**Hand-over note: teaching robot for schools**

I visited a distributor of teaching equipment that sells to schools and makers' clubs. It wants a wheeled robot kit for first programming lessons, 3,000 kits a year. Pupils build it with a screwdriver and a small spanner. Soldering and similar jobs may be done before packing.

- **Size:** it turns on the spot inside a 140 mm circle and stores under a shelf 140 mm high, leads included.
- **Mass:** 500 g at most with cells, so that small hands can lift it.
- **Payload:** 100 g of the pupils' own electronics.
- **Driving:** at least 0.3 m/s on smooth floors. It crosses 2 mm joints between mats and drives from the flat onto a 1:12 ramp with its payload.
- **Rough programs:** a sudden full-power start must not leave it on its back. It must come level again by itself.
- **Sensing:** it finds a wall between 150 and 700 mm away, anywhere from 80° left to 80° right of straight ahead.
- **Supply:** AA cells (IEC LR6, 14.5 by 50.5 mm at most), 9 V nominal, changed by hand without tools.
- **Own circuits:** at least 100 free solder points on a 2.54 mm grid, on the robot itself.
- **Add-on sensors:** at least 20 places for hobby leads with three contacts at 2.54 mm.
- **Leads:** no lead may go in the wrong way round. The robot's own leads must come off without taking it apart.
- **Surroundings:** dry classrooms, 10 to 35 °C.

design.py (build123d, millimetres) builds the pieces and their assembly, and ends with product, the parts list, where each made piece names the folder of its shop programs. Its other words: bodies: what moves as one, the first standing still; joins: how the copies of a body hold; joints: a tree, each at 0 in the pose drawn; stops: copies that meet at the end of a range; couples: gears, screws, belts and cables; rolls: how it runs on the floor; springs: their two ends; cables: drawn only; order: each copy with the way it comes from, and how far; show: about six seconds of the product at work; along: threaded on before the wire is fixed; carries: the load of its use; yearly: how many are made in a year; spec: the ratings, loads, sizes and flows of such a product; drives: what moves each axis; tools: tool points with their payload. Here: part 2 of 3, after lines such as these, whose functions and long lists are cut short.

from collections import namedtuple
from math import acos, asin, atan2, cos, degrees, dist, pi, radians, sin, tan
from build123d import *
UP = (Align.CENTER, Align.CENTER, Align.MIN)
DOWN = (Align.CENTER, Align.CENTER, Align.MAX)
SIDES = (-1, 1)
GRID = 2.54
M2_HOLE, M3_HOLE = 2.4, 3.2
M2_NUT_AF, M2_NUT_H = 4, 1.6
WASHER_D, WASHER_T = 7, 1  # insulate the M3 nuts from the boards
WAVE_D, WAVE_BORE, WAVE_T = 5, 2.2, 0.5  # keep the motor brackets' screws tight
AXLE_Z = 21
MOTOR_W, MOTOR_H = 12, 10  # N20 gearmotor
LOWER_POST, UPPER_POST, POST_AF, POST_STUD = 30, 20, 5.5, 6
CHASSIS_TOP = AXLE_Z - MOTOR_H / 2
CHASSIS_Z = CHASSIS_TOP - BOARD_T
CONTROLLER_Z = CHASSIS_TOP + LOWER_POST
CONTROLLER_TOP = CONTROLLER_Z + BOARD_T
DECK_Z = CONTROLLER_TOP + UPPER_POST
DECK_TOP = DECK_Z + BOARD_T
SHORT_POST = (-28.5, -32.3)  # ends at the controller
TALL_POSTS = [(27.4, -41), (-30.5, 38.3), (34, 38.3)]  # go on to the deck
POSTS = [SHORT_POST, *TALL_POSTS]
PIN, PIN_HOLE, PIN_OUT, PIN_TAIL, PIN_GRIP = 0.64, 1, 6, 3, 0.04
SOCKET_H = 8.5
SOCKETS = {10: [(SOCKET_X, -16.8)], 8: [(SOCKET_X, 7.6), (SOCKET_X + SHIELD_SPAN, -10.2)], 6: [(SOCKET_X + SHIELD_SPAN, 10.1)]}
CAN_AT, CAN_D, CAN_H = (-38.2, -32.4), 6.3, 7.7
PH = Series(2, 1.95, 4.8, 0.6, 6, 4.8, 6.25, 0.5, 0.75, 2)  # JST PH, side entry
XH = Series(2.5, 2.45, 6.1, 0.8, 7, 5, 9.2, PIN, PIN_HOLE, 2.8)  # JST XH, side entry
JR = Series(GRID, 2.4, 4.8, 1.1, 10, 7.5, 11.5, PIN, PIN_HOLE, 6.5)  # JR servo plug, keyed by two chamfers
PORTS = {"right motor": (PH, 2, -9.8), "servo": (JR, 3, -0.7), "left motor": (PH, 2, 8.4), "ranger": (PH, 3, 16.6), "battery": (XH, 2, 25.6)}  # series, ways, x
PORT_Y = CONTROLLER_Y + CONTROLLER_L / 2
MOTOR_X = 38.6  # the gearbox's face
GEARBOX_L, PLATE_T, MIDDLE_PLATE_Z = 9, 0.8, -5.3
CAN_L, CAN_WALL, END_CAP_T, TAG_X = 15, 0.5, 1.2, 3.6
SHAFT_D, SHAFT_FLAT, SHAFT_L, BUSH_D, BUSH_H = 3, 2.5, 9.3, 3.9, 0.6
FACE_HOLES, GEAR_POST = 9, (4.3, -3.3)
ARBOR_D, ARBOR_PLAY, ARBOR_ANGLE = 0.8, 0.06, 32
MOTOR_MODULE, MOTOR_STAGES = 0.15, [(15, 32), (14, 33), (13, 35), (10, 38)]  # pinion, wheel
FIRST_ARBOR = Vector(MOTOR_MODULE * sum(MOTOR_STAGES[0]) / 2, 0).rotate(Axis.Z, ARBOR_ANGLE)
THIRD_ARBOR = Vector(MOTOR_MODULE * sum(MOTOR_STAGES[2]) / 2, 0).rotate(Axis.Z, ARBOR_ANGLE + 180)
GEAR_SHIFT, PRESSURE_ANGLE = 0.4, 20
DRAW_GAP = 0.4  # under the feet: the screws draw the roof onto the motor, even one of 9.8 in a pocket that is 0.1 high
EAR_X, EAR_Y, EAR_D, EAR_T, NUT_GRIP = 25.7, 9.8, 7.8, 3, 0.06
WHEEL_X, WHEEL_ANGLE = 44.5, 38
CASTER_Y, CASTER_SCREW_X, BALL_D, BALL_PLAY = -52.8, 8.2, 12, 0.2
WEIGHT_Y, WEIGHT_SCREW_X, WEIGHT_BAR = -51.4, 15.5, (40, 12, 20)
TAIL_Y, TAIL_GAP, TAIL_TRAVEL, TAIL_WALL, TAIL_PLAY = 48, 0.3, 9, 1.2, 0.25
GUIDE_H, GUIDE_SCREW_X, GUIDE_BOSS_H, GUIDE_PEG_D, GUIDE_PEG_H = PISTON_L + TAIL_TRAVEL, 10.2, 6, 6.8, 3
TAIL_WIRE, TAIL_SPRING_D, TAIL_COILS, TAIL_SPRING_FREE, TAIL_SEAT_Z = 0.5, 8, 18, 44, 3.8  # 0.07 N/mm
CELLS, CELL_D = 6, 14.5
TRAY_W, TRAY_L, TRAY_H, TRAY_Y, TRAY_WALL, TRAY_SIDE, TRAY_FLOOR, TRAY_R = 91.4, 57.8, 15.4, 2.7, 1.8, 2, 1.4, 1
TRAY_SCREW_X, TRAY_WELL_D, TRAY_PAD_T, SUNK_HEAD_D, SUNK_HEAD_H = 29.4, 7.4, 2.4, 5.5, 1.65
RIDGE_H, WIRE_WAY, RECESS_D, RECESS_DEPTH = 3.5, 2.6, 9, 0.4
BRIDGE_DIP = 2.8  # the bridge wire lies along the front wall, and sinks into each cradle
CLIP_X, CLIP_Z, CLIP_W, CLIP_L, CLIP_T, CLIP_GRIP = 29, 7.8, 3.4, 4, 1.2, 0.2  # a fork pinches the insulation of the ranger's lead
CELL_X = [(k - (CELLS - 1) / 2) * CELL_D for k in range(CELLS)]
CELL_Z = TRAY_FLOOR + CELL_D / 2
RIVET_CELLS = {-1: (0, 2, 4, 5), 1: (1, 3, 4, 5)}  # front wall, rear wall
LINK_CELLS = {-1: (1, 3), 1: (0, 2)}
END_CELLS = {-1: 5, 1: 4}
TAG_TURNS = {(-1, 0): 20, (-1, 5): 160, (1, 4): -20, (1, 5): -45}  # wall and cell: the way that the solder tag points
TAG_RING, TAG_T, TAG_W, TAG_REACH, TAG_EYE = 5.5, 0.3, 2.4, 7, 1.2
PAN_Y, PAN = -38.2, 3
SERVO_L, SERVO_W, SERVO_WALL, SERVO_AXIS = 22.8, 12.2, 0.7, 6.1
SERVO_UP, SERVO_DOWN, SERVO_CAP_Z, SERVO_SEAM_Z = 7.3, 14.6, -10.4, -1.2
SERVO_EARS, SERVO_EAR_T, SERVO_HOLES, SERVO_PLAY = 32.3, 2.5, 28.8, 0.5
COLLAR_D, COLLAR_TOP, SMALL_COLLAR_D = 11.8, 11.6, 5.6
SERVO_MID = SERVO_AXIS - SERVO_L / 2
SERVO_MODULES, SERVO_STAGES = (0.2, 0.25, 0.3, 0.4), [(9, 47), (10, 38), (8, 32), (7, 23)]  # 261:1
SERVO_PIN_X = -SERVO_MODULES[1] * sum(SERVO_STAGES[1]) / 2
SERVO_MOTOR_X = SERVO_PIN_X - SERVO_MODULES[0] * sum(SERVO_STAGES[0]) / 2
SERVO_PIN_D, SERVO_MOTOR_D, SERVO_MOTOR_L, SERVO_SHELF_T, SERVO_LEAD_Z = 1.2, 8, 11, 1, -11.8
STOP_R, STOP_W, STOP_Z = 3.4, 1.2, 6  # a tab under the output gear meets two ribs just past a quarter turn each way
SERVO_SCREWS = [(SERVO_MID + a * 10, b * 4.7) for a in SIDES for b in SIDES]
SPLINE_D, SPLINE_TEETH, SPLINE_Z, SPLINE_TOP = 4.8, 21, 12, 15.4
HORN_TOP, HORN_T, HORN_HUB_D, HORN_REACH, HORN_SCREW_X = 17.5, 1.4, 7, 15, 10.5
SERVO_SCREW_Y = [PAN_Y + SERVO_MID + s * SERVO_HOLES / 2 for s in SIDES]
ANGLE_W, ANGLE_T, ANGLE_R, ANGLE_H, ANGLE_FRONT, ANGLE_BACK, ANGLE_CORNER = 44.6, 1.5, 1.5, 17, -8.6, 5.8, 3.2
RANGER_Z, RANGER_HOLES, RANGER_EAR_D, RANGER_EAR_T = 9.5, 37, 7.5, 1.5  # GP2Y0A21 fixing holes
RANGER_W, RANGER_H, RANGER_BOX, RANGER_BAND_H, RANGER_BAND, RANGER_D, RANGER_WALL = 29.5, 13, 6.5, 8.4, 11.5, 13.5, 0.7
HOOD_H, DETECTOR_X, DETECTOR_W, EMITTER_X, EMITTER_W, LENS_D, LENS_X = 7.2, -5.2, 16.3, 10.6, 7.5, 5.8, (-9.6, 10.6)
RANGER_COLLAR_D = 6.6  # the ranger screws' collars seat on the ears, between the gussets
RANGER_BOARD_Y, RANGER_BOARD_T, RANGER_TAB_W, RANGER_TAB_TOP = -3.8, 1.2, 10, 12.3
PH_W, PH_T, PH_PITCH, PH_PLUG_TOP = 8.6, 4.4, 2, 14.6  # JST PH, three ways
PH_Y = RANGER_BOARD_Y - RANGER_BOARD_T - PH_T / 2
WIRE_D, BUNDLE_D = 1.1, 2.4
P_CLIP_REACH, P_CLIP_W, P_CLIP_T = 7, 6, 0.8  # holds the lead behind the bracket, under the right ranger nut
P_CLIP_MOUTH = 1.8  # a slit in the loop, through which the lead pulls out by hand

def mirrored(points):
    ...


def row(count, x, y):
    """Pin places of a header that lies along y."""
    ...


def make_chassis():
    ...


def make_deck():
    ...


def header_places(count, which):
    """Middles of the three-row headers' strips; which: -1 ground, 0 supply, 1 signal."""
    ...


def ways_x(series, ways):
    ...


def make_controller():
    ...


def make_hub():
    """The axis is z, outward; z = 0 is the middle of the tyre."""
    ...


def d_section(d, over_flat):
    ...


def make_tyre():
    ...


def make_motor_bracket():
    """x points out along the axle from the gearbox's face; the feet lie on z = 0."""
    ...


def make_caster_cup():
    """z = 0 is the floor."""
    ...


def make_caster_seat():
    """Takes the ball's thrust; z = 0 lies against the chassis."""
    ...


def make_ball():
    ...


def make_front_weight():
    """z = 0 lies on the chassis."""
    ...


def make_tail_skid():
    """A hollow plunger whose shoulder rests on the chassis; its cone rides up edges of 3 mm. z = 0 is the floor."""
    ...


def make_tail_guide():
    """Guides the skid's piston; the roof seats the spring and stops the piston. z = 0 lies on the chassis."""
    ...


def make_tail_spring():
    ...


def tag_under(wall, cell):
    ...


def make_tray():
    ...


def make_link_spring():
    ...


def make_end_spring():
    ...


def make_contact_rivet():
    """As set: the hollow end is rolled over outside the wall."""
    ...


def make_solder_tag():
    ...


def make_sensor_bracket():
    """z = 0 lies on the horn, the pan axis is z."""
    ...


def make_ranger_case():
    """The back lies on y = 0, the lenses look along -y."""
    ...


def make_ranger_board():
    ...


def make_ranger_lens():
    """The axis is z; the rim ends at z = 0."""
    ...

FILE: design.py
def make_ranger_socket():
    height = RANGER_TAB_TOP - RANGER_BAND_H / 2
    with BuildPart() as socket:
        Box(PH_W, PH_T, height, align=UP)
        fillet(socket.edges().filter_by(Axis.Z), 0.3)
        with Locations((0, 0, 2)):
            Box(PH_W - 1.4, PH_T - 1.2, height, align=UP, mode=Mode.SUBTRACT)
        with Locations(*[(s * (PH_PITCH + 0.4), -PH_T / 2, 1) for s in SIDES]):  # slits of the latch
            Box(0.6, 1.4, height, align=UP, mode=Mode.SUBTRACT)
    return socket.part


def make_ranger_plug():
    top = PH_PLUG_TOP - RANGER_BAND_H / 2
    with BuildPart() as plug:
        with Locations((0, 0, 2)):
            Box(PH_W - 1.4, PH_T - 1.2 + PIN_GRIP, top - 2, align=UP)
        with Locations((0, 0, top)):
            Box(PH_W - 0.2, PH_T - 0.8, 0.8, align=DOWN)
            with GridLocations(PH_PITCH, 1, 3, 1):
                Box(1.4, 1.8, 4, align=DOWN, mode=Mode.SUBTRACT)
    return plug.part


# ---------------------------------------------------------------- gearmotor and servo, as sold

def gear(module, teeth, shift, toward, z):
    """Involute spur teeth at height z; one tooth points toward that angle."""
    alpha = radians(PRESSURE_ANGLE)
    pitch_r = module * teeth / 2
    base_r, root_r = pitch_r * cos(alpha), pitch_r + module * (shift - 1.25)
    tip_r = pitch_r + module * (shift + (0.8 if shift > 0 else 0.9))

    def flank(r, middle, side):
        phi = acos(min(base_r / r, 1))
        half = (pi / 2 - 0.08 + 2 * shift * tan(alpha)) / teeth + tan(alpha) - alpha - tan(phi) + phi
        return r * cos(middle + side * half), r * sin(middle + side * half), z

    radii = [root_r, (max(base_r, root_r) + tip_r) / 2, tip_r]
    flanks = [[flank(r, radians(toward) + 2 * pi * k / teeth, side) for r in radii[::-side]] for k in range(teeth) for side in SIDES]
    edges = [edge for this, after in zip(flanks, flanks[1:] + flanks[:1]) for edge in (Edge.make_three_point_arc(*this), Edge.make_line(this[-1], after[0]))]
    return Face(Wire(edges))


def pinion(module, stage, toward, z):
    return gear(module, stage[0], GEAR_SHIFT, toward, z)


def wheel(module, stage, toward, z):
    """A gap points toward the pinion."""
    return gear(module, stage[1], -GEAR_SHIFT, toward + 180 / stage[1], z)


def compound_gear(large, large_w, small, small_w, bore):
    with BuildPart() as cluster:
        extrude(large, amount=large_w, dir=(0, 0, 1))
        extrude(small, amount=small_w, dir=(0, 0, 1))
        Cylinder((bore + ARBOR_PLAY) / 2, 40, mode=Mode.SUBTRACT)
    return cluster.part


def can_section(inset, z):
    with BuildSketch(Plane.XY.offset(z)) as section:
        Circle(MOTOR_W / 2 - inset)
        Rectangle(MOTOR_W + 1, MOTOR_H - 2 * inset, mode=Mode.INTERSECT)
    return section.sketch


def make_gearbox_frame():
    """The face lies on z = 0, the shaft points along z."""
    bore = (ARBOR_D + ARBOR_PLAY) / 2
    with BuildPart() as frame:
        for z in (0, MIDDLE_PLATE_Z, PLATE_T - GEARBOX_L):
            with BuildSketch(Plane.XY.offset(z)):
                RectangleRounded(MOTOR_W, MOTOR_H, 0.6)
                if z == MIDDLE_PLATE_Z:  # the first gear's long pinion passes here
                    with Locations(FIRST_ARBOR):
                        Circle(1.6, mode=Mode.SUBTRACT)
                Circle(bore, mode=Mode.SUBTRACT)
            extrude(amount=-PLATE_T)
        with Locations(*[(s * GEAR_POST[0], s * GEAR_POST[1]) for s in SIDES]):
            Cylinder(1.1, GEARBOX_L, align=DOWN)
        with Locations(FIRST_ARBOR, THIRD_ARBOR):
            Cylinder(ARBOR_D / 2, GEARBOX_L, align=DOWN)
        Cylinder(BUSH_D / 2, BUSH_H, align=UP)
        Cylinder((SHAFT_D + ARBOR_PLAY) / 2, 2 * PLATE_T, mode=Mode.SUBTRACT)
        with GridLocations(FACE_HOLES, 1, 2, 1):  # M1.6, not used here
            Cylinder(0.8, PLATE_T, align=DOWN, mode=Mode.SUBTRACT)
    return frame.part


def make_motor_can():
    with BuildPart() as can:
        extrude(can_section(0, -GEARBOX_L), amount=END_CAP_T - CAN_L)
        extrude(can_section(CAN_WALL, -GEARBOX_L - CAN_WALL), amount=-CAN_L, mode=Mode.SUBTRACT)
        with BuildSketch(Plane.XY.offset(-GEARBOX_L - 1.5)):  # the two magnets
            Circle(MOTOR_W / 2 - CAN_WALL)
            Rectangle(MOTOR_W, 6.4, mode=Mode.INTERSECT)
            Circle(4.2, mode=Mode.SUBTRACT)
        extrude(amount=-8.5)
        Cylinder((ARBOR_D + ARBOR_PLAY) / 2, 2 * CAN_L, mode=Mode.SUBTRACT)
    return can.part


def make_motor_end_cap():
    end = -GEARBOX_L - CAN_L
    with BuildPart() as cap:
        extrude(can_section(0, end), amount=END_CAP_T)
        with Locations((0, 0, end)):
            Cylinder(2.5, 1.2, align=DOWN)
            Cylinder((ARBOR_D + ARBOR_PLAY) / 2, 2 * END_CAP_T + 1, mode=Mode.SUBTRACT)
            with GridLocations(2 * TAG_X, 1, 2, 1):
                Box(0.3, 1.5, 2 * END_CAP_T, mode=Mode.SUBTRACT)
    return cap.part


def make_motor_brush():
    """A solder tag whose leaf lies on the commutator."""
    end = -GEARBOX_L - CAN_L
    with BuildPart() as brush:
        with Locations((TAG_X, 0, end - 2)):
            Box(0.3, 1.5, 4.8, align=UP)
        with Locations((1.03, 0, end + 1.8)):
            Box(TAG_X - 1.03, 0.3, 1, align=(Align.MIN, Align.CENTER, Align.MIN))
    return brush.part


def make_motor_rotor():
    """Three-slot armature, commutator and pinion."""
    end = -GEARBOX_L - CAN_L
    with BuildPart() as rotor:
        with Locations((0, 0, end - 1)):
            Cylinder(ARBOR_D / 2, CAN_L + 2.5, align=UP)
        with Locations((0, 0, end + END_CAP_T + 0.05)):
            Cylinder(1, 4, align=UP)
        with BuildSketch(Plane.XY.offset(-GEARBOX_L - 2)):
            Circle(4)
            with PolarLocations(3.2, 3):
                Rectangle(3, 1.2, mode=Mode.SUBTRACT)
        extrude(amount=-8)
        extrude(pinion(MOTOR_MODULE, MOTOR_STAGES[0], ARBOR_ANGLE, -8.15), amount=1.35, dir=(0, 0, 1))
    return rotor.part


def make_first_gear():
    toward = ARBOR_ANGLE + 180
    return compound_gear(wheel(MOTOR_MODULE, MOTOR_STAGES[0], toward, -8.15), 1.1, pinion(MOTOR_MODULE, MOTOR_STAGES[1], toward, -7.05), 3, ARBOR_D)


def make_second_gear():
    return compound_gear(wheel(MOTOR_MODULE, MOTOR_STAGES[1], ARBOR_ANGLE, -5.25), 1.1, pinion(MOTOR_MODULE, MOTOR_STAGES[2], ARBOR_ANGLE + 180, -4.15), 1.45, ARBOR_D)


def make_third_gear():
    return compound_gear(wheel(MOTOR_MODULE, MOTOR_STAGES[2], ARBOR_ANGLE, -3.9), 1, pinion(MOTOR_MODULE, MOTOR_STAGES[3], ARBOR_ANGLE, -2.9), 2.05, ARBOR_D)


def make_output_shaft():
    with BuildPart() as shaft:
        extrude(wheel(MOTOR_MODULE, MOTOR_STAGES[3], ARBOR_ANGLE + 180 - WHEEL_ANGLE, -2.65), amount=1.8, dir=(0, 0, 1))
        with Locations((0, 0, -1)):
            Cylinder(SHAFT_D / 2, 1 + BUSH_H + 0.4, align=UP)
            Cylinder(ARBOR_D / 2, PLATE_T - MIDDLE_PLATE_Z - 1, align=DOWN)
        extrude(d_section(SHAFT_D, SHAFT_FLAT), amount=SHAFT_L)
        chamfer(shaft.faces().sort_by(Axis.Z)[-1].edges(), 0.3)
    return shaft.part


def servo_section(inset, z):
    with BuildSketch(Plane.XY.offset(z)) as section:
        with Locations((SERVO_MID, 0)):
            RectangleRounded(SERVO_L - 2 * inset, SERVO_W - 2 * inset, 0.6)
    return section.sketch


def collar_section(inset):
    with BuildSketch() as section:
        Circle(COLLAR_D / 2 - inset)
        with Locations((SERVO_PIN_X, 0)):
            Circle(SMALL_COLLAR_D / 2 - inset)
    return section.sketch


def make_servo_case():
    """The ears lie on z = 0, the output turns about z, the long end lies at -x."""
    wall = SERVO_WALL
    with BuildPart() as case:
        extrude(servo_section(0, -SERVO_DOWN), amount=SERVO_DOWN + SERVO_UP)
        fillet(case.faces().sort_by(Axis.Z)[-1].edges(), 0.15)
        with BuildSketch():
            with Locations((SERVO_MID, 0)):
                RectangleRounded(SERVO_EARS, SERVO_W, 0.5)
                with GridLocations(SERVO_HOLES, 1, 2, 1):
                    Circle(1.1, mode=Mode.SUBTRACT)
                with GridLocations(SERVO_EARS, 1, 2, 1):
                    Rectangle(3, 1.2, mode=Mode.SUBTRACT)
        extrude(amount=SERVO_EAR_T)
        extrude(collar_section(0), amount=COLLAR_TOP)
        with Locations((SERVO_MOTOR_X, 0, SERVO_UP)):
            Cylinder(0.9, 0.3, align=UP)
        for z in (SERVO_SEAM_Z, SERVO_CAP_Z):  # seams between cover, body and cap
            extrude(servo_section(-1, z) - servo_section(0.15, z), amount=0.2, mode=Mode.SUBTRACT)
        extrude(servo_section(wall, SERVO_SHELF_T / 2), amount=SERVO_UP - wall - SERVO_SHELF_T / 2, mode=Mode.SUBTRACT)
        extrude(servo_section(wall, -SERVO_SHELF_T / 2), amount=wall + SERVO_SHELF_T / 2 - SERVO_DOWN, mode=Mode.SUBTRACT)
        extrude(collar_section(wall).moved(Pos(0, 0, 1)), amount=COLLAR_TOP - wall - 1, mode=Mode.SUBTRACT)
        with Locations(*[(-STOP_W, s * (STOP_R + SERVO_W / 2 - wall / 2) / 2, STOP_Z) for s in SIDES]):
            Box(STOP_W - 0.3, SERVO_W / 2 - wall / 2 - STOP_R, wall, align=UP)
        with Locations((0, 0, COLLAR_TOP)):  # the cover's bore guides the output
            Hole((SPLINE_D + ARBOR_PLAY) / 2, wall)
        with Locations((0, 0), (SERVO_MOTOR_X, 0)):
            Cylinder(SERVO_PIN_D / 2, SERVO_SHELF_T, mode=Mode.SUBTRACT)
        with Locations((SERVO_PIN_X, 0)):
            Cylinder(SERVO_PIN_D / 2, COLLAR_TOP - 0.3, align=UP, mode=Mode.SUBTRACT)
        with Locations(*[(x, y, -SERVO_DOWN) for x, y in SERVO_SCREWS]):
            Cylinder(0.5, SERVO_DOWN + SERVO_EAR_T, align=UP, mode=Mode.SUBTRACT)
            Cylinder(0.9, 0.5, align=UP, mode=Mode.SUBTRACT)
        with Locations((SERVO_AXIS, 0, SERVO_LEAD_Z)):  # way for the ribbon
            Box(3, 3 * WIRE_D + 0.6, WIRE_D + 0.5, mode=Mode.SUBTRACT)
    return case.part


def make_servo_case_screw():
    with BuildPart() as screw:
        Cylinder(0.9, 0.5, align=UP)
        Cylinder(0.5, SERVO_DOWN + SERVO_EAR_T - 0.5, align=UP)
    return screw.part


def make_servo_gear_pin():
    with BuildPart() as pin:
        Cylinder(SERVO_PIN_D / 2, COLLAR_TOP - 0.3, align=UP)
    return pin.part


def make_servo_motor():
    with BuildPart() as motor:
        with Locations((0, 0, -SERVO_SHELF_T / 2)):
            Cylinder(SERVO_MOTOR_D / 2, SERVO_MOTOR_L, align=DOWN)
            Cylinder((ARBOR_D + ARBOR_PLAY) / 2, SERVO_MOTOR_L - 0.5, align=DOWN, mode=Mode.SUBTRACT)
        with Locations((0, 0, -2)):
            Cylinder(2.7, SERVO_MOTOR_L - 3, align=DOWN, mode=Mode.SUBTRACT)
    return motor.part


def make_servo_rotor():
    with BuildPart() as rotor:
        with Locations((0, 0, 1)):
            Cylinder(ARBOR_D / 2, SERVO_MOTOR_L + 0.9, align=DOWN)
        with Locations((0, 0, -2.1)):
            Cylinder(2.5, SERVO_MOTOR_L - 3.2, align=DOWN)
        extrude(pinion(SERVO_MODULES[0], SERVO_STAGES[0], 0, 0.55), amount=1.5, dir=(0, 0, 1))
    return rotor.part


def make_servo_potentiometer():
    with BuildPart() as pot:
        with Locations((0, 0, -SERVO_SHELF_T / 2)):
            Cylinder(4.5, 4.5, align=DOWN)
            Cylinder((SERVO_PIN_D + ARBOR_PLAY) / 2, 4, align=DOWN, mode=Mode.SUBTRACT)
        with Locations((-3, 0, -5)):
            with GridLocations(1, GRID, 1, 3):
                Box(0.3, 0.8, SERVO_MOTOR_L - 4.5, align=DOWN)
    return pot.part


def make_servo_board():
    with BuildPart() as board:
        with Locations((SERVO_MID - 1.5, 0, -SERVO_SHELF_T / 2 - SERVO_MOTOR_L)):
            Box(17.5, 8, 0.8, align=DOWN)
            with Locations((4, 0, -0.8)):  # driver chip
                Box(5, 4, 1.4, align=DOWN)
    return board.part


def make_servo_first_gear():
    return compound_gear(wheel(SERVO_MODULES[0], SERVO_STAGES[0], 180, 0.55), 1.2, pinion(SERVO_MODULES[1], SERVO_STAGES[1], 0, 1.75), 1.9, SERVO_PIN_D)


def make_servo_second_gear():
    return compound_gear(wheel(SERVO_MODULES[1], SERVO_STAGES[1], 180, 2), 1.4, pinion(SERVO_MODULES[2], SERVO_STAGES[2], 180, 3.4), 3.35, SERVO_PIN_D)


def make_servo_third_gear():
    return compound_gear(wheel(SERVO_MODULES[2], SERVO_STAGES[2], 0, 3.7), 2.2, pinion(SERVO_MODULES[3], SERVO_STAGES[3], 0, 5.9), 4.95, SERVO_PIN_D)


def spline_section(z, turn=0):
    with BuildSketch(Plane.XY.offset(z)) as section:
        Polygon(*[Vector(SPLINE_D / 2 - 0.25 * (k % 2), 0).rotate(Axis.Z, turn + 180 * k / SPLINE_TEETH) for k in range(2 * SPLINE_TEETH)], align=None)
    return section.sketch


def make_servo_output():
    """Output gear and spline, fast on the potentiometer's shaft."""
    with BuildPart() as output:
        extrude(wheel(SERVO_MODULES[3], SERVO_STAGES[3], 180 - PAN, 6.8), amount=4.05, dir=(0, 0, 1))
        with Locations((STOP_R, 0, STOP_Z)):
            Box(STOP_W, STOP_W, 1, align=UP)
        with Locations((0, 0, SPLINE_Z)):
            Cylinder(SPLINE_D / 2, 2, align=DOWN)
        extrude(spline_section(SPLINE_Z), amount=SPLINE_TOP - SPLINE_Z)
        with Locations((0, 0, -4)):
            Cylinder(SERVO_PIN_D / 2 - 0.02, 11, align=UP)
        with Locations((0, 0, SPLINE_TOP)):
            Hole(1, 4.5)
    return output.part


def make_servo_horn():
    with BuildPart() as horn:
        with Locations((0, 0, HORN_TOP)):
            Cylinder(HORN_HUB_D / 2, HORN_TOP - SPLINE_Z - 0.1, align=DOWN)
        with BuildSketch(Plane.XY.offset(HORN_TOP)):
            tip = HORN_REACH - 2
            Polygon((-tip, -2), (0, -3), (tip, -2), (tip, 2), (0, 3), (-tip, 2), align=None)
            with Locations(*mirrored([(tip, 0)])):
                Circle(2)
            with Locations(*mirrored([(HORN_SCREW_X, 0)])):  # the pair that the bracket's screws open out
                Circle(0.75, mode=Mode.SUBTRACT)
            with Locations(*mirrored([(HORN_SCREW_X + k * 2.4, 0) for k in (-2, -1, 1)])):
                Circle(0.5, mode=Mode.SUBTRACT)
        extrude(amount=-HORN_T)
        extrude(spline_section(SPLINE_Z, 90), amount=SPLINE_TOP - SPLINE_Z, mode=Mode.SUBTRACT)
        with Locations((0, 0, HORN_TOP)):
            CounterBoreHole(1.1, 2.3, 0.9, HORN_TOP - SPLINE_TOP)
    return horn.part


# ---------------------------------------------------------------- connectors and fasteners, as sold

def make_header_bar(count):
    with BuildPart() as bar:
        with BuildSketch():
            Rectangle(GRID, count * GRID)
            with GridLocations(GRID, GRID, 2, count + 1):
                Rectangle(0.6, 0.6, rotation=45, mode=Mode.SUBTRACT)
            with Locations(*row(count, 0, 0)):
                Rectangle(PIN - PIN_GRIP, PIN - PIN_GRIP, mode=Mode.SUBTRACT)
        extrude(amount=GRID)
    return bar.part


def make_header_pins(count):
    with BuildPart() as pins:
        with BuildSketch(Plane.XY.offset(-PIN_TAIL)):
            with Locations(*row(count, 0, 0)):
                Rectangle(PIN, PIN)
        extrude(amount=PIN_TAIL + GRID + PIN_OUT)
    return pins.part


def make_socket(count):
    with BuildPart() as socket:
        Box(GRID, count * GRID, SOCKET_H, align=UP)
        with Locations(*row(count, 0, 0)):
            Box(PIN, PIN, PIN_TAIL, align=DOWN)
            with Locations((0, 0, SOCKET_H)):
                Box(1, 1, PIN_OUT + 0.5, align=DOWN, mode=Mode.SUBTRACT)
    return socket.part


def socket_width(series, ways):
    return (ways - 1) * series.pitch + 2 * series.margin


def plug_section(series, ways, grip=0):
    """Across a plug at its socket's mouth, y = 0; z = 0 lies on the board."""
    with BuildSketch(Plane.XZ) as section:
        with Locations((0, series.height / 2)):
            Rectangle(socket_width(series, ways) - 2 * series.wall, series.height - 2 * series.wall + grip)
            if series is not JR:  # a rib in the socket's slot keys it
                Rectangle(series.pitch, series.height / 2, align=(Align.CENTER, Align.MIN))
        if series is JR:
            chamfer(section.vertices().group_by(Axis.Y)[-1], 0.7)
    return section.sketch


def make_side_socket(series, ways):
    """The mouth lies on y = 0 and faces +y."""
    width, middle = socket_width(series, ways), series.height / 2
    with BuildPart() as socket:
        Box(width, series.depth, series.height, align=(Align.CENTER, Align.MAX, Align.MIN))
        extrude(plug_section(series, ways), amount=series.pocket, dir=(0, -1, 0), mode=Mode.SUBTRACT)
        with BuildSketch(Plane.XZ.offset(0.4)):  # lead-in
            with Locations((0, middle)):
                Rectangle(width - 2 * series.wall - (series is JR) * 1.4, series.height - 2 * series.wall)
        extrude(amount=-0.4, taper=-35, mode=Mode.SUBTRACT)
        with Locations(*[(x, -series.tail, middle) for x in ways_x(series, ways)]):
            Box(series.pin, series.tail - 1.5, series.pin, align=(Align.CENTER, Align.MIN, Align.CENTER))
            with Locations((0, 0, series.pin / 2)):
                Box(series.pin, series.pin, middle + PIN_TAIL, align=DOWN)
    return socket.part


def make_side_plug(series, ways):
    """As it sits in its socket."""
    section, middle = plug_section(series, ways, PIN_GRIP), series.height / 2
    with BuildPart() as plug:
        extrude(section, amount=series.pocket, dir=(0, -1, 0))
        extrude(section, amount=series.proud, dir=(0, 1, 0))
        if series is not JR:  # flange for the fingers
            with Locations((0, series.proud, middle)):
                Box(socket_width(series, ways), 0.8, series.height - series.wall, align=(Align.CENTER, Align.MAX, Align.CENTER))
        with Locations(*[(x, 0, middle) for x in ways_x(series, ways)]):
            with Locations((0, -1.3, 0)):
                Box(series.pin, series.pocket, series.pin, align=(Align.CENTER, Align.MAX, Align.CENTER), mode=Mode.SUBTRACT)
            with Locations((0, series.proud, 0)):
                Box(1.5, 2.5, 1.5, align=(Align.CENTER, Align.MAX, Align.CENTER), mode=Mode.SUBTRACT)
    return plug.part


def make_p_clip():
    """As drawn shut: the screw is z, the legs lie on z = 0, the lead runs along y."""
    loop_r = BUNDLE_D / 2 + P_CLIP_T
    with BuildPart() as clip:
        with BuildSketch():
            Circle(P_CLIP_W / 2)
            Rectangle(P_CLIP_REACH, P_CLIP_W, align=(Align.MIN, Align.CENTER))
            Circle(M3_HOLE / 2, mode=Mode.SUBTRACT)
        extrude(amount=2 * P_CLIP_T)
        with Locations((P_CLIP_REACH, 0, loop_r)):
            Cylinder(loop_r, P_CLIP_W, rotation=(90, 0, 0))
            Cylinder(BUNDLE_D / 2, P_CLIP_W, rotation=(90, 0, 0), mode=Mode.SUBTRACT)
            Box(P_CLIP_MOUTH, P_CLIP_W, 2 * loop_r, align=UP, mode=Mode.SUBTRACT)
    return clip.part


def make_capacitor_can():
    with BuildPart() as can:
        with Locations((0, 0, 1)):
            Cylinder(CAN_D / 2, CAN_H - 1, align=UP)
        fillet(can.edges().filter_by(GeomType.CIRCLE), 0.4)
        with Locations((0, 0, 2.4)):
            Torus(CAN_D / 2 + 0.2, 0.5, mode=Mode.SUBTRACT)
    return can.part


def make_capacitor_base():
    with BuildPart() as base:
        Box(CAN_D + 0.3, CAN_D + 0.3, 1, align=UP)
        chamfer(base.edges().filter_by(Axis.Z).group_by(Axis.Y)[-1], 1)
    return base.part


def make_standoff(length):
    with BuildPart() as standoff:
        with BuildSketch():
            RegularPolygon(POST_AF / 2, 6, major_radius=False)
        extrude(amount=length)
        Cylinder(1.5, POST_STUD, align=DOWN)
        chamfer(standoff.edges().sort_by(Axis.Z)[0], 0.3)
        with Locations((0, 0, length)):
            Hole(1.5, POST_STUD + 1)
    return standoff.part


def cross_recess(span, z):
    with BuildSketch(Plane.XY.offset(z)) as cross:
        Rectangle(span, span / 4)
        Rectangle(span / 4, span)
    return cross.sketch


def make_pan_screw(d, length, head_d, head_h):
    with BuildPart() as screw:
        Cylinder(head_d / 2, head_h, align=UP)
        fillet(screw.edges().sort_by(Axis.Z)[-1], 0.55 * head_h)
        Cylinder(d / 2, length, align=DOWN)
        chamfer(screw.edges().sort_by(Axis.Z)[0], 0.12 * d)
        extrude(cross_recess(d, head_h), amount=-0.6 * head_h, mode=Mode.SUBTRACT)
    return screw.part


def make_flange_screw(d, length, collar_d):
    head = make_pan_screw(d, length, 1.8 * d, 0.8 * d)
    with BuildPart() as screw:
        add(head)
        Cylinder(collar_d / 2, 0.2 * d, align=UP)
    return screw.part


def make_sunk_screw(d, length):
    with BuildPart() as screw:
        with BuildSketch(Plane.XZ):
            Polygon((0, 0), (0, -length), (d / 2, -length), (d / 2, -SUNK_HEAD_H), (SUNK_HEAD_D / 2, -0.4), (SUNK_HEAD_D / 2, 0), align=None)
        revolve(axis=Axis.Z)
        extrude(cross_recess(d, 0), amount=-1.2, mode=Mode.SUBTRACT)
    return screw.part


def make_washer(d, bore, thickness):
    with BuildPart() as washer:
        Cylinder(d / 2, thickness, align=UP)
        Hole(bore / 2)
    return washer.part


def make_nut(d, across_flats, height):
    with BuildPart() as nut:
        Cylinder(0.58 * across_flats, height, align=UP)
        chamfer(nut.edges().filter_by(GeomType.CIRCLE), 0.07 * across_flats)
        with BuildSketch():
            RegularPolygon(across_flats / 2, 6, major_radius=False)
            Circle(d / 2, mode=Mode.SUBTRACT)
        extrude(amount=height, mode=Mode.INTERSECT)
    return nut.part


# ---------------------------------------------------------------- places

FLIP = Rot(180, 0, 0)
MOTORS = [Location(Plane((s * MOTOR_X, 0, AXLE_Z), x_dir=(0, s, 0), z_dir=(s, 0, 0))) for s in SIDES]  # right, left
WHEELS = [m * Pos(0, 0, WHEEL_X - MOTOR_X) * Rot(0, 0, WHEEL_ANGLE) for m in MOTORS]
EARS = [(a * EAR_X, b * EAR_Y) for a in SIDES for b in SIDES]
TRAY = Pos(0, TRAY_Y, DECK_TOP)
SERVO = Pos(0, PAN_Y, DECK_TOP) * Rot(0, 0, 90)
HORN = Pos(0, PAN_Y, DECK_TOP) * Rot(0, 0, PAN)
HEAD = HORN * Pos(0, 0, HORN_TOP)
RANGER = HEAD * Pos(0, ANGLE_BACK, RANGER_Z)
RANGER_PLUG = RANGER * Pos(0, PH_Y, RANGER_BAND_H / 2)
RANGER_NUTS = [RANGER * Pos(s * RANGER_HOLES / 2, ANGLE_T, 0) * Rot(-90, 0, 0) for s in SIDES]
AT_PORT = {name: Pos(x, PORT_Y, CONTROLLER_TOP) for name, (_, _, x) in PORTS.items()}
MOTOR_PORTS = [AT_PORT["right motor"], AT_PORT["left motor"]]


def on_wall(wall, cell):
    """On the inside of the tray's front (-1) or rear (1) wall, or on the tag that lies there, with z along the cell."""
    return TRAY * Pos(CELL_X[cell], wall * (TRAY_L / 2 - TRAY_WALL - tag_under(wall, cell)), CELL_Z) * Rot(wall * 90, 0, 0)


def tag_place(wall, cell):
    return on_wall(wall, cell) * Pos(0, 0, -TAG_T) * Rot(0, 0, TAG_TURNS[wall, cell])


def on_controller(places):
    return [Pos(x, y, CONTROLLER_TOP) for x, y in places]


if __name__ == "__main__":
    hub, tyre, motor_bracket = make_hub(), make_tyre(), make_motor_bracket()
    frame, can, end_cap, brush, rotor = make_gearbox_frame(), make_motor_can(), make_motor_end_cap(), make_motor_brush(), make_motor_rotor()
    first_gear, second_gear, third_gear, shaft = make_first_gear(), make_second_gear(), make_third_gear(), make_output_shaft()
    link_spring, end_spring, rivet, lens, case_screw = make_link_spring(), make_end_spring(), make_contact_rivet(), make_ranger_lens(), make_servo_case_screw()
    bar_3, bar_8, pins_3, pins_8, socket_8 = make_header_bar(3), make_header_bar(8), make_header_pins(3), make_header_pins(8), make_socket(8)
    motor_socket, motor_plug, tag, ranger_screw = make_side_socket(PH, 2), make_side_plug(PH, 2), make_solder_tag(), make_flange_screw(3, 8, RANGER_COLLAR_D)
    long_post, short_post = make_standoff(LOWER_POST), make_standoff(UPPER_POST)
    m3_screw, weight_screw, m2_long, m2_short = make_pan_screw(3, 6, 5.6, 2.4), make_pan_screw(3, 25, 5.6, 2.4), make_pan_screw(2, 10, 4, 1.6), make_pan_screw(2, 6, 4, 1.6)
    caster_screw, horn_screw, sunk_screw = make_pan_screw(2.2, 6.5, 4.2, 1.8), make_pan_screw(2, 4, 4.6, 1.2), make_sunk_screw(3, 8)
    m3_nut, m2_nut = make_nut(3, 5.5, 2.4), make_nut(2, M2_NUT_AF, M2_NUT_H)
    washer, wave_washer = make_washer(WASHER_D, M3_HOLE, WASHER_T), make_washer(WAVE_D, WAVE_BORE, WAVE_T)
    assembly = Compound(children=[
        Pos(0, 0, CHASSIS_Z) * make_chassis(),  # Chassis-1
        Pos(0, 0, CONTROLLER_Z) * make_controller(),  # Controller-1
        Pos(0, 0, DECK_Z) * make_deck(),  # Deck-1
        *[w * hub for w in WHEELS],  # Hub
        *[w * tyre for w in WHEELS],  # Tyre
        *[Pos(s * MOTOR_X, 0, CHASSIS_TOP + DRAW_GAP) * Rot(0, 0, 90 - s * 90) * motor_bracket for s in SIDES],  # Motor bracket
        *[m * frame for m in MOTORS],  # Gearbox frame
        *[m * can for m in MOTORS],  # Motor can
        *[m * end_cap for m in MOTORS],  # Motor end cap
        *[m * Rot(0, 0, turn) * brush for m in MOTORS for turn in (0, 180)],  # Motor brush
        *[m * rotor for m in MOTORS],  # Motor rotor

        *[m * Pos(FIRST_ARBOR) * first_gear for m in MOTORS],  # First gear
        *[m * second_gear for m in MOTORS],  # Second gear
        *[m * Pos(THIRD_ARBOR) * third_gear for m in MOTORS],  # Third gear
        *[m * Rot(0, 0, WHEEL_ANGLE) * shaft for m in MOTORS],  # Output shaft
        *[Pos(x, y, CHASSIS_Z) * FLIP * wave_washer for x, y in EARS],  # Bracket washer
        *[Pos(x, y, CHASSIS_Z - WAVE_T) * FLIP * m2_long for x, y in EARS],  # Bracket screw
        *[Pos(x, y, CHASSIS_TOP + DRAW_GAP + EAR_T - M2_NUT_H) * m2_nut for x, y in EARS],  # Bracket nut
        Pos(0, CASTER_Y, 0) * make_caster_cup(),  # Caster cup-1
        Pos(0, CASTER_Y, CHASSIS_Z) * make_caster_seat(),  # Caster seat-1
        Pos(0, CASTER_Y, BALL_D / 2) * make_ball(),  # Caster ball-1
        *[Pos(s * CASTER_SCREW_X, CASTER_Y, CHASSIS_TOP) * caster_screw for s in SIDES],  # Caster screw
        Pos(0, WEIGHT_Y, CHASSIS_TOP) * make_front_weight(),  # Front weight-1
        *[Pos(s * WEIGHT_SCREW_X, WEIGHT_Y, CHASSIS_Z) * FLIP * weight_screw for s in SIDES],  # Weight screw
        *[Pos(s * WEIGHT_SCREW_X, WEIGHT_Y, CHASSIS_TOP + WEIGHT_BAR[2]) * m3_nut for s in SIDES],  # Weight nut
        *[Pos(x, y, CHASSIS_TOP) * long_post for x, y in POSTS],  # Lower standoff
        *[Pos(x, y, CHASSIS_Z) * FLIP * washer for x, y in POSTS],  # Standoff washer
        *[Pos(x, y, CHASSIS_Z - WASHER_T) * FLIP * m3_nut for x, y in POSTS],  # Standoff nut
        Pos(0, TAIL_Y, 0) * make_tail_skid(),  # Tail skid-1
        Pos(0, TAIL_Y, TAIL_SEAT_Z) * make_tail_spring(),  # Tail spring-1
        Pos(0, TAIL_Y, CHASSIS_TOP) * make_tail_guide(),  # Tail guide-1
        *[Pos(s * GUIDE_SCREW_X, TAIL_Y, CHASSIS_Z) * FLIP * caster_screw for s in SIDES],  # Guide screw
        *[Pos(x, y, CONTROLLER_TOP) * short_post for x, y in TALL_POSTS],  # Upper standoff
        Pos(*SHORT_POST, CONTROLLER_TOP) * m3_screw,  # Controller screw-1
        *[Pos(x, y, DECK_TOP) * m3_screw for x, y in TALL_POSTS],  # Deck screw
        *[p * bar_3 for p in on_controller(header_places(3, -1))],  # Short ground bar
        *[p * bar_3 for p in on_controller(header_places(3, 0))],  # Short supply bar
        *[p * bar_3 for p in on_controller(header_places(3, 1))],  # Short signal bar
        *[p * pins_3 for which in (-1, 0, 1) for p in on_controller(header_places(3, which))],  # Short header pins
        *[p * bar_8 for p in on_controller(header_places(8, -1))],  # Long ground bar
        *[p * bar_8 for p in on_controller(header_places(8, 0))],  # Long supply bar
        *[p * bar_8 for p in on_controller(header_places(8, 1))],  # Long signal bar
        *[p * pins_8 for which in (-1, 0, 1) for p in on_controller(header_places(8, which))],  # Long header pins
        *[p * make_socket(10) for p in on_controller(SOCKETS[10])],  # Ten-way socket
        *[p * socket_8 for p in on_controller(SOCKETS[8])],  # Eight-way socket
        *[p * make_socket(6) for p in on_controller(SOCKETS[6])],  # Six-way socket
        Pos(*CAN_AT, CONTROLLER_TOP) * make_capacitor_base(),  # Capacitor base-1
        Pos(*CAN_AT, CONTROLLER_TOP) * make_capacitor_can(),  # Capacitor can-1
        *[p * motor_socket for p in MOTOR_PORTS],  # Motor socket
        *[p * motor_plug for p in MOTOR_PORTS],  # Motor plug
        AT_PORT["servo"] * make_side_socket(JR, 3),  # Servo socket-1
        AT_PORT["servo"] * make_side_plug(JR, 3),  # Servo plug-1
        AT_PORT["ranger"] * make_side_socket(PH, 3),  # Sensor socket-1
        AT_PORT["ranger"] * make_side_plug(PH, 3),  # Sensor plug-1
        AT_PORT["battery"] * make_side_socket(XH, 2),  # Battery socket-1
        AT_PORT["battery"] * make_side_plug(XH, 2),  # Battery plug-1
        TRAY * make_tray(),  # Cell tray-1
        *[on_wall(wall, k) * link_spring for wall in SIDES for k in LINK_CELLS[wall]],  # Link spring
        *[on_wall(wall, END_CELLS[wall]) * end_spring for wall in SIDES],  # End spring
        *[on_wall(wall, k) * rivet for wall in SIDES for k in RIVET_CELLS[wall]],  # Contact rivet
        *[tag_place(wall, k) * tag for wall, k in TAG_TURNS],  # Solder tag
        *[TRAY * Pos(s * TRAY_SCREW_X, 0, TRAY_PAD_T) * sunk_screw for s in SIDES],  # Tray screw
        *[Pos(s * TRAY_SCREW_X, TRAY_Y, DECK_Z) * FLIP * washer for s in SIDES],  # Tray washer
        *[Pos(s * TRAY_SCREW_X, TRAY_Y, DECK_Z - WASHER_T) * FLIP * m3_nut for s in SIDES],  # Tray nut
        SERVO * make_servo_case(),  # Servo case-1
        *[SERVO * Pos(x, y, -SERVO_DOWN) * case_screw for x, y in SERVO_SCREWS],  # Servo case screw
        SERVO * Pos(SERVO_PIN_X, 0, 0) * make_servo_gear_pin(),  # Servo gear pin-1
        SERVO * Pos(SERVO_MOTOR_X, 0, 0) * make_servo_motor(),  # Servo motor-1
        SERVO * Pos(SERVO_MOTOR_X, 0, 0) * make_servo_rotor(),  # Servo rotor-1
        SERVO * make_servo_potentiometer(),  # Servo potentiometer-1
        SERVO * make_servo_board(),  # Servo board-1
        SERVO * Pos(SERVO_PIN_X, 0, 0) * make_servo_first_gear(),  # Servo first gear-1
        SERVO * make_servo_second_gear(),  # Servo second gear-1
        SERVO * Pos(SERVO_PIN_X, 0, 0) * make_servo_third_gear(),  # Servo third gear-1
        SERVO * Rot(0, 0, PAN) * make_servo_output(),  # Servo output-1
        *[Pos(0, y, DECK_Z) * FLIP * m2_short for y in SERVO_SCREW_Y],  # Servo screw
        *[Pos(0, y, DECK_TOP + SERVO_EAR_T) * m2_nut for y in SERVO_SCREW_Y],  # Servo nut
        HORN * make_servo_horn(),  # Servo horn-1
        HEAD * Pos(0, 0, -0.9) * make_pan_screw(2, 5, 4, 1.6),  # Spline screw-1
        HEAD * make_sensor_bracket(),  # Sensor bracket-1
        *[HEAD * Pos(s * HORN_SCREW_X, 0, ANGLE_T) * horn_screw for s in SIDES],  # Horn screw
        RANGER * make_ranger_case(),  # Ranger case-1
        RANGER * make_ranger_board(),  # Ranger board-1
        *[RANGER * Pos(x, -RANGER_BAND, 0) * Rot(90, 0, 0) * lens for x in LENS_X],  # Ranger lens
        RANGER_PLUG * make_ranger_socket(),  # Ranger socket-1
        RANGER_PLUG * make_ranger_plug(),  # Ranger plug-1
        *[RANGER * Pos(s * RANGER_HOLES / 2, -RANGER_EAR_T, 0) * Rot(90, 0, 0) * ranger_screw for s in SIDES],  # Ranger screw
        RANGER_NUTS[0] * make_p_clip(),  # Lead clip-1
        *[p * Pos(0, 0, lift) * m3_nut for p, lift in zip(RANGER_NUTS, (2 * P_CLIP_T, 0))],  # Ranger nut
    ])


# ---------------------------------------------------------------- product

def copies(name, count):
    return [f"{name}-{k + 1}" for k in range(count)]


def made(folder, material, finish, **more):
    return {"folder": folder, "material": material, "finish": finish, **more}


def bought(name, material, finish, grams, **more):
    return {"bought": name, "material": material, "finish": finish, "grams": grams, **more}


def thread(male, d, pitch, start, end):
    return {"male": male, "d": d, "pitch": pitch, "from": [0, 0, start], "to": [0, 0, end]}


def standoff(length, grams):
    return bought(f"male-female hexagon standoff M3 x {length} + {POST_STUD}, nylon", "PA6", IVORY, grams,
                  threads=[thread(True, 3, 0.5, 0, -POST_STUD), thread(False, 3, 0.5, length, length - POST_STUD - 1)])


def point(place, x=0, y=0, z=0):
    return tuple(round(v, 3) for v in (place * Pos(x, y, z)).position)


GEARMOTOR = "micro metal gear motor N20 with 50:1 gearbox, 6 V, 260 rpm, 0.36 A stalled"
SERVO_UNIT = "hobby servo micro 9 g, plastic gears, 5 V, 0.16 N m, spline top 15.4 over the ears' underside"
RANGER_UNIT = "infrared distance sensor GP2Y0A21, 100 to 800 mm, 5 V 30 mA"
SHORT_HEADER, LONG_HEADER = (f"pin header 1x{n}, 2.54 mm pitch, straight" for n in (3, 8))
CAPACITOR = "electrolytic capacitor 100 uF 16 V, 6.3 x 7.7, surface mount"
WASHER = "nylon washer 3 x 7 x 1"
BLACK, WHITE, IVORY, GREEN, RED = "#141416 plastic", "#f0efe8 plastic", "#ece8cf plastic", "#2fa84f plastic", "#c8281e plastic"
HANDS = ("right", "left")
GEAR_BODIES = ("rotor", "first gear", "second gear", "third gear")


def gear_train(unit, output, places, axis, gears, stages):
    """Bodies, joints and couples of a gearbox, from its motor's rotor to its output joint."""
    names = [f"{unit} {part}" for part in GEAR_BODIES]
    bodies = {name: [copy] for name, copy in zip(names, gears)}
    joints = [{"name": name, "type": "hinge", "on": "frame", "moves": name, "at": at, "axis": axis} for name, at in zip(names, places)]
    couples = [{"follows": names[k], "drive": [*names, output][k + 1], "ratio": -large / small, "between": gears[k:k + 2]}
               for k, (small, large) in enumerate(stages)]
    return bodies, joints, couples[::-1]


TRAINS = [gear_train(hand, f"{hand} wheel", [point(m, z=-7.5), point(m * Pos(FIRST_ARBOR), z=-6), point(m, z=-4), point(m * Pos(THIRD_ARBOR), z=-2.5)], [1, 0, 0],
                     [f"{part}-{k}" for part in ("Motor rotor", "First gear", "Second gear", "Third gear", "Output shaft")], MOTOR_STAGES)
          for k, (hand, m) in enumerate(zip(HANDS, MOTORS), 1)]
TRAINS.append(gear_train("servo", "pan", [point(SERVO, SERVO_MOTOR_X), point(SERVO, SERVO_PIN_X, z=2), point(SERVO, z=4), point(SERVO, SERVO_PIN_X, z=7)], [0, 0, 1],
                         [f"Servo {part}-1" for part in (*GEAR_BODIES, "output")], SERVO_STAGES))


def put(names, way=None, travel=30):
    return {"put": names, "from": way, "travel": travel} if way else {"put": names}


ABOVE, BELOW, AHEAD, BEHIND = [0, 0, 1], [0, 0, -1], [0, -1, 0], [0, 1, 0]
RANGER_FRONT, RANGER_REAR = (list(Vector(0, s, 0).rotate(Axis.Z, PAN)) for s in SIDES)
RANGER_COPIES = ["Ranger case-1", "Ranger board-1", *copies("Ranger lens", 2), "Ranger socket-1"]
SERVO_COPIES = [*copies("Servo case screw", 4), *[f"Servo {part}-1" for part in ("case", "gear pin", "motor", "potentiometer", "board", "output", *GEAR_BODIES)]]
ROWS = ("ground", "supply", "signal")
HEADERS = [[f"Short {name} bar-{k + 1}", f"Short header pins-{5 * n + k + 1}"] for n, name in enumerate(ROWS) for k in range(5)]
HEADERS += [[f"Long {name} bar-1", f"Long header pins-{n + 1}"] for n, name in enumerate(ROWS)]
PLUGGED = [[f"{name} plug-{k}", f"{name} socket-{k}"] for name, k in (("Motor", 1), ("Servo", 1), ("Motor", 2), ("Sensor", 1), ("Battery", 1))]
SOLDERED = [*HEADERS, ["Ten-way socket-1"], ["Eight-way socket-1"], ["Eight-way socket-2"], ["Six-way socket-1"], ["Capacitor can-1", "Capacitor base-1"],
            *[[socket] for _, socket in PLUGGED]]
RIVETS = dict(zip([(wall, cell) for wall in SIDES for cell in RIVET_CELLS[wall]], copies("Contact rivet", 8)))
SPRINGS = dict(zip([(wall, cell + 1) for wall in SIDES for cell in LINK_CELLS[wall]] + list(END_CELLS.items()), copies("Link spring", 4) + copies("End spring", 2)))
TAGS = dict(zip(TAG_TURNS, copies("Solder tag", 4)))


def drive_steps(k, side):
    unit = [f"{part}-{k}" for part in ("Gearbox frame", "Motor can", "Motor end cap", "Motor rotor", "First gear", "Second gear", "Third gear", "Output shaft")]
    hand = HANDS[k - 1]
    return [{"group": f"{hand} tyre and hub", "steps": [put([f"Hub-{k}"]), put([f"Tyre-{k}"], [side, 0, 0], 20)]},
            {"group": f"{hand} bracket and nuts", "steps": [put([f"Motor bracket-{k}"]), put([f"Bracket nut-{2 * k - 1}", f"Bracket nut-{2 * k}"], ABOVE, 12)]},
            {"group": f"{hand} drive", "steps": [put([*unit, f"Motor brush-{2 * k - 1}", f"Motor brush-{2 * k}"]), put([f"@{hand} bracket and nuts"], ABOVE, 15),
                                                 put([f"@{hand} tyre and hub"], [side, 0, 0], 20)]},
            put([f"@{hand} drive"], ABOVE, 30)]


def contact_steps(wall, cell):
    """A rivet takes its spring and its tag, and the tag its wire, away from the plastic; then they go into the wall as one."""
    parts = [found[wall, cell] for found in (TAGS, SPRINGS, RIVETS) if (wall, cell) in found]
    name = f"contact at {parts[-1]}"
    return [{"group": name, "steps": [put(parts[:1]), *[put([part], [0, -wall, 0], 14) for part in parts[1:]]]},
            {"put": [f"@{name}"], "path": [[0, -wall * 5, 0], [0, 0, 16]]}]


def cable(finish, points, on_head=0):
    """A wire through its points; the first on_head of them move with the head."""
    path = [Vector(p) for p in points]
    steps = [(b - a) / (b - a).length ** 2 for a, b in zip(path, path[1:])]
    ways = [(a + b).normalized() for a, b in zip(steps[:1] + steps, steps + steps[-1:])]
    return {"d": WIRE_D, "finish": finish,
            "through": [["head" if k < on_head else "frame", [round(v, 2) for v in p], [round(v, 3) for v in way]] for k, (p, way) in enumerate(zip(path, ways))]}


def into_port(name, side, offset=0):
    """The last bend of a lead: from below (-1) or above (1) round into its plug."""
    series, bend = PORTS[name][0], 4 * WIRE_D
    start, level = series.proud + 1, series.height / 2
    turn = [(start + bend * sin(radians(a)), level + side * bend * (1 - cos(radians(a)))) for a in range(180 if side > 0 else 90, -1, -45)]
    return [point(AT_PORT[name], offset, y, z) for y, z in [*turn, (series.proud - 2, level)]]


def ranger_lead():
    """Three twisted wires: a loop over the head, through the clip behind it, a free bow under its sweep to the tray's clip, and through the deck's left slot."""
    clip = (P_CLIP_REACH - RANGER_HOLES / 2, ANGLE_BACK + ANGLE_T + P_CLIP_T + BUNDLE_D / 2)
    loop = [point(RANGER_PLUG, z=z) for z in (7, 11.5)]
    loop += [point(HEAD, *p) for p in [(-0.6, -0.4, 30.2), (-3.2, 2, 32.6), (-6.8, 5, 31), (-10.2, 7.8, 26.4), *[(*clip, z) for z in (20, 13, 9.5, 6)], (-8.5, 9.2, 1), (-4, 9, -2.6)]]
    run = [(0.5, -28.6, 79.5), (5, -28.4, 76.4), (8.8, -30, 76.6), (10.8, -34.6, 79.2), (14.8, -38, 81.8), (19.6, -36.2, 82), (22, -30.2, 79)]
    run += [point(TRAY, CLIP_X + x, -(TRAY_L + BUNDLE_D) / 2 - 0.1, CLIP_Z) for x in (-2.5, 0, 2.5)]
    run += [(36.5, -28.4, 74), (42, -29, 72.3), (46, -27.7, 72), (47.4, -23.5, 70.5), (47.1, -18.5, 67), (45, -12, 63), (39, 0, 60.5), (31, 14, 59.5), (22, 27, 59.2), (17, 38, 58.8)]
    path = Spline(*loop, *run, *into_port("ranger", 1))
    count, lay, across = round(path.length / 2), 16, Vector(1, 0, 0)
    wires = [[], [], []]
    for k in range(count + 1):
        at, way, along = path @ (k / count), path % (k / count), path.length * k / count
        across = (across - way * across.dot(way)).normalized()
        ends = [min(max(length / 9, 0), 1) for length in (along - 4, path.length - along - 8)]
        twisted = min(ends) ** 2 * (3 - 2 * min(ends))
        for n, wire in enumerate(wires):
            turn = 2 * pi * (along / lay + n / 3)
            flat = Vector((n - 1) * PH_PITCH, 0, 0)
            wire.append(at + flat * (1 - twisted) + (across * cos(turn) + way.cross(across) * sin(turn)) * 0.58 * WIRE_D * twisted)
    # Between the clips lie 60 of lead, and the far end of the pan asks 55: the bow opens, and nothing slides in the slot; the bow is drawn still
    last, first = (min(range(count), key=lambda k: (path @ (k / count) - Vector(p)).length) for p in (loop[-1], run[1]))
    return [cable(finish, wire[:last + 1] + wire[first:], on_head=last + 1) for finish, wire in zip((RED, BLACK, "#ee6038 plastic"), wires)]


def servo_ribbon():
    """Out of the servo's rear, once round its body on edge, and past the radio's room to the rear edge."""
    upright, flat = Vector(0, 0, WIRE_D), Vector(WIRE_D, 0, 0)
    route = [(point(SERVO, SERVO_AXIS + x, z=SERVO_LEAD_Z), flat) for x in (-3.5, 2)] + [((-4, -24.5, 57), Vector(0.5, 0.5, 0.85))]
    route += [(p, upright) for p in [(-11, -26, 56.7), (-14.5, -35, 56.3), (-15.7, -45, 56), (-14.8, -52.5, 55.6), (-8.5, -56.6, 55.3), (0, -57.2, 55.3), (9, -55.3, 55.3),
                                    (17, -48.5, 55.5), (19.5, -39, 57)]]
    route += [((19, -26, 59), (upright + flat) * 0.7), *[(p, flat * 1.1) for p in [(16, -10, 59.5), (12, 8, 59.5), (4, 26, 59), (PORTS["servo"][2], 41, 58.8)]]]
    route += [(p, Vector(spread, 0, 0)) for p, spread in zip(into_port("servo", 1), (1.3, 1.6, 2, 2.3, GRID, GRID))]
    return [cable(finish, [Vector(p) + across * n for p, across in route]) for n, finish in ((1, "#5a3020 plastic"), (0, RED), (-1, "#f08a20 plastic"))]


def motor_leads(port, side):
    """From the motor's tags, round the tail skid's guide and up to the plug."""
    tag_x, leads = MOTOR_X - GEARBOX_L - CAN_L - 1.8, []
    for pole, gap in ((1, 0), (-1, 1.4)):
        finish = RED if pole == side else BLACK
        run = [(tag_x, pole * TAG_X, AXLE_Z), (tag_x - 4.6 - gap, pole * TAG_X + 4.8, AXLE_Z), (11 - 2 * gap, 19, AXLE_Z), (19 - gap, 32, 19.5), (20 - gap, 45, 20.5),
               (16 - gap, 51, 32)]
        leads.append(cable(finish, [(side * x, y, z) for x, y, z in run] + into_port(port, -1, side * pole * PH.pitch / 2)))
    return leads


def supply_leads():
    """From the rear tags along the tray's corner, down through its floor and the deck's left slot, and back to the rear edge. A bridge joins the front tags."""
    low, wall_y = TRAY_FLOOR + 0.65, TRAY_L / 2 - TRAY_WALL - 1.45
    eyes = {contact: point(tag_place(*contact), TAG_REACH, 0, TAG_T + WIRE_D / 2) for contact in TAG_TURNS}
    red = [(42.7, wall_y - 3, low + 0.4), (42.8, 19, low), (42.8, 14, low + 0.7), (42.8, 10.2, low - 0.7), (42.8, 8.5, -2.2), (42.8, 9.8, -6), (42.4, 15, -8.6), (38, 23, -9), (31, 29, -9.6)]
    black = [(30.6, wall_y, low + 1.5), (33.8, wall_y, low), (37.5, wall_y, low), (40.6, wall_y - 1.4, low), (41.6, 19, low), (41.6, 13, low + 0.7), (42.2, 8.6, low + 0.2), (42.8, 6, -1.6), (42.6, 7.6, -7),
             (41, 14.4, -10), (36.6, 22, -10.2), (29.4, 28, -10.2)]
    leads = [cable(finish, [eyes[1, cell], *[point(TRAY, *p) for p in run], (PORTS["battery"][2] + offset, 39, 59.5), *into_port("battery", 1, offset)])
             for finish, cell, run, offset in ((RED, 5, red, XH.pitch / 2), (BLACK, 4, black, -XH.pitch / 2))]
    bridge = [point(TRAY, k * CELL_D / 8, -wall_y, low + RIDGE_H - BRIDGE_DIP * sin(k * pi / 8) ** 2) for k in range(-14, 15)]  # over the ridges, under the coils
    return [*leads, cable(BLACK, [eyes[-1, 0], *bridge, eyes[-1, 5]])]


product = {
    "name": "Round two-deck wheeled robot kit",
    "yearly": 3000,
    "pieces": {
        "Chassis": made("chassis", "FR4", "black"),
        "Controller": made("controller", "FR4", "black"),
        "Deck": made("deck", "FR4", "black"),
        "Hub": made("hub", "acetal (POM)", WHITE),
        "Tyre": made("tyre", "rubber NR", "black rubber"),
        "Motor bracket": made("motor_bracket", "acetal (POM)", WHITE),
        "Caster cup": made("caster_cup", "acetal (POM)", WHITE),
        "Caster seat": made("caster_seat", "acetal (POM)", WHITE),
        "Front weight": made("front_weight", "steel", "zinc steel"),
        "Tail skid": made("tail_skid", "acetal (POM)", WHITE),
        "Tail guide": made("tail_guide", "ABS", BLACK),
        "Tail spring": made("tail_spring", "stainless steel 304", "stainless steel"),
        "Cell tray": made("cell_tray", "ABS", BLACK),
        "Link spring": made("link_spring", "spring steel", "nickel"),
        "End spring": made("end_spring", "spring steel", "nickel"),
        "Contact rivet": made("contact_rivet", "brass C260", "nickel", set=True),
        "Sensor bracket": made("sensor_bracket", "aluminium 5052-H32", "black anodised"),
        "Gearbox frame": bought(GEARMOTOR, "brass", "brass", 2.4),
        "Motor can": bought(GEARMOTOR, "steel", "zinc steel", 3.3),
        "Motor end cap": bought(GEARMOTOR, "PA6", BLACK, 0.2),
        "Motor brush": bought(GEARMOTOR, "phosphor bronze", "tin", 0.02),
        "Motor rotor": bought(GEARMOTOR, "steel and copper", "copper", 2.6),
        "First gear": bought(GEARMOTOR, "steel", "steel", 0.2),
        "Second gear": bought(GEARMOTOR, "steel", "steel", 0.2),
        "Third gear": bought(GEARMOTOR, "steel", "steel", 0.2),
        "Output shaft": bought(GEARMOTOR, "steel", "steel", 0.9),
        "Servo case": bought(SERVO_UNIT, "PC", "#1a18b4 plastic", 2.7),
        "Servo case screw": bought(SERVO_UNIT, "steel", "nickel", 0.1),
        "Servo gear pin": bought(SERVO_UNIT, "steel", "steel", 0.1),
        "Servo motor": bought(SERVO_UNIT, "steel", "zinc steel", 2.4),
        "Servo rotor": bought(SERVO_UNIT, "steel and copper", "copper", 1.1),
        "Servo potentiometer": bought(SERVO_UNIT, "PA6", BLACK, 0.8),
        "Servo board": bought(SERVO_UNIT, "FR4", GREEN, 0.5),
        "Servo first gear": bought(SERVO_UNIT, "PA6", WHITE, 0.1),
        "Servo second gear": bought(SERVO_UNIT, "PA6", WHITE, 0.15),
        "Servo third gear": bought(SERVO_UNIT, "PA6", WHITE, 0.2),
        "Servo output": bought(SERVO_UNIT, "PA6", WHITE, 0.5, threads=[thread(False, 2, 0.4, SPLINE_TOP, SPLINE_TOP - 4.5)]),
        "Servo horn": bought("servo horn, two arms, 21-tooth spline", "PA6", WHITE, 0.4),
        "Ranger case": bought(RANGER_UNIT, "ABS", "#202023 plastic", 2.2),
        "Ranger board": bought(RANGER_UNIT, "FR4", "#b0aa30 plastic", 0.9),
        "Ranger lens": bought(RANGER_UNIT, "acrylic", "#0a0a0e plastic", 0.1),
        "Ranger socket": bought(RANGER_UNIT, "PA6", WHITE, 0.3),
        "Ranger plug": bought("JST PH cable plug, 3 ways, 2 A", "PA6", WHITE, 0.3),
        "Motor socket": bought("JST PH board connector S2B-PH-K, side entry, 2 ways, 2 A", "brass in PA6", WHITE, 0.16),
        "Motor plug": bought("JST PH cable plug, 2 ways, 2 A", "PA6", WHITE, 0.2),
        "Sensor socket": bought("JST PH board connector S3B-PH-K, side entry, 3 ways, 2 A", "brass in PA6", WHITE, 0.22),
        "Sensor plug": bought("JST PH cable plug, 3 ways, 2 A", "PA6", WHITE, 0.3),
        "Battery socket": bought("JST XH board connector S2B-XH-A, side entry, 2 ways, 3 A", "brass in PA6", WHITE, 0.32),
        "Battery plug": bought("JST XH cable plug, 2 ways, 3 A", "PA6", WHITE, 0.35),
        "Servo socket": bought("pin header 1x3, 2.54 mm pitch, angled, in a shroud keyed for JR servo plugs, 3 A", "brass in PA6", BLACK, 0.55),
        "Servo plug": bought("JR servo cable plug 1x3, 2.54 mm pitch, 3 A", "PA6", BLACK, 0.45),
        "Solder tag": bought("solder tag M3, short, 7 from hole to eye", "brass, tinned", "tin", 0.07),
        "Lead clip": bought(f"nylon P-clip 2.4 mm, 6 wide, M3, black, its loop slit {P_CLIP_MOUTH} wide", "PA6", BLACK, 0.13),
        "Short ground bar": bought(SHORT_HEADER, "PA6", BLACK, 0.06),
        "Short supply bar": bought(SHORT_HEADER, "PA6", RED, 0.06),
        "Short signal bar": bought(SHORT_HEADER, "PA6", GREEN, 0.06),
        "Short header pins": bought(SHORT_HEADER, "brass", "gold", 0.12),
        "Long ground bar": bought(LONG_HEADER, "PA6", BLACK, 0.16),
        "Long supply bar": bought(LONG_HEADER, "PA6", RED, 0.16),
        "Long signal bar": bought(LONG_HEADER, "PA6", GREEN, 0.16),
        "Long header pins": bought(LONG_HEADER, "brass", "gold", 0.32),
        "Ten-way socket": bought("pin header, female 1x10, 2.54 mm pitch, 8.5 mm high", "brass in PA6", GREEN, 0.9),
        "Eight-way socket": bought("pin header, female 1x8, 2.54 mm pitch, 8.5 mm high", "brass in PA6", GREEN, 0.7),
        "Six-way socket": bought("pin header, female 1x6, 2.54 mm pitch, 8.5 mm high", "brass in PA6", GREEN, 0.55),
        "Capacitor can": bought(CAPACITOR, "aluminium", "aluminium", 0.35),
        "Capacitor base": bought(CAPACITOR, "tinned copper in PPS", BLACK, 0.07),
        "Caster ball": {"bought": f"BALL {BALL_D}"},
        "Lower standoff": standoff(LOWER_POST, 0.9),
        "Upper standoff": standoff(UPPER_POST, 0.6),
        "Bracket washer": {"bought": "DIN137 M2"},
        "Standoff washer": bought(WASHER, "PA6", BLACK, 0.04),
        "Tray washer": bought(WASHER, "PA6", BLACK, 0.04),
        "Standoff nut": {"bought": "ISO4032 M3"},
        "Tray nut": {"bought": "ISO4032 M3"},
        "Ranger nut": {"bought": "ISO4032 M3"},
        "Weight nut": {"bought": "ISO4032 M3"},
        "Bracket nut": {"bought": "ISO4032 M2"},
        "Servo nut": {"bought": "ISO4032 M2"},
        "Bracket screw": {"bought": "ISO7045 M2x10"},
        "Servo screw": {"bought": "ISO7045 M2x6"},
        "Spline screw": {"bought": "ISO7045 M2x5"},
        "Controller screw": {"bought": "ISO7045 M3x6"},
        "Deck screw": {"bought": "ISO7045 M3x6"},
        "Weight screw": {"bought": "ISO7045 M3x25"},
        "Ranger screw": bought(f"washer-head machine screw M3 x 8, collar {RANGER_COLLAR_D} at most, cross recess", "steel", "nickel", 0.8, threads=[thread(True, 3, 0.5, 0, -8)]),
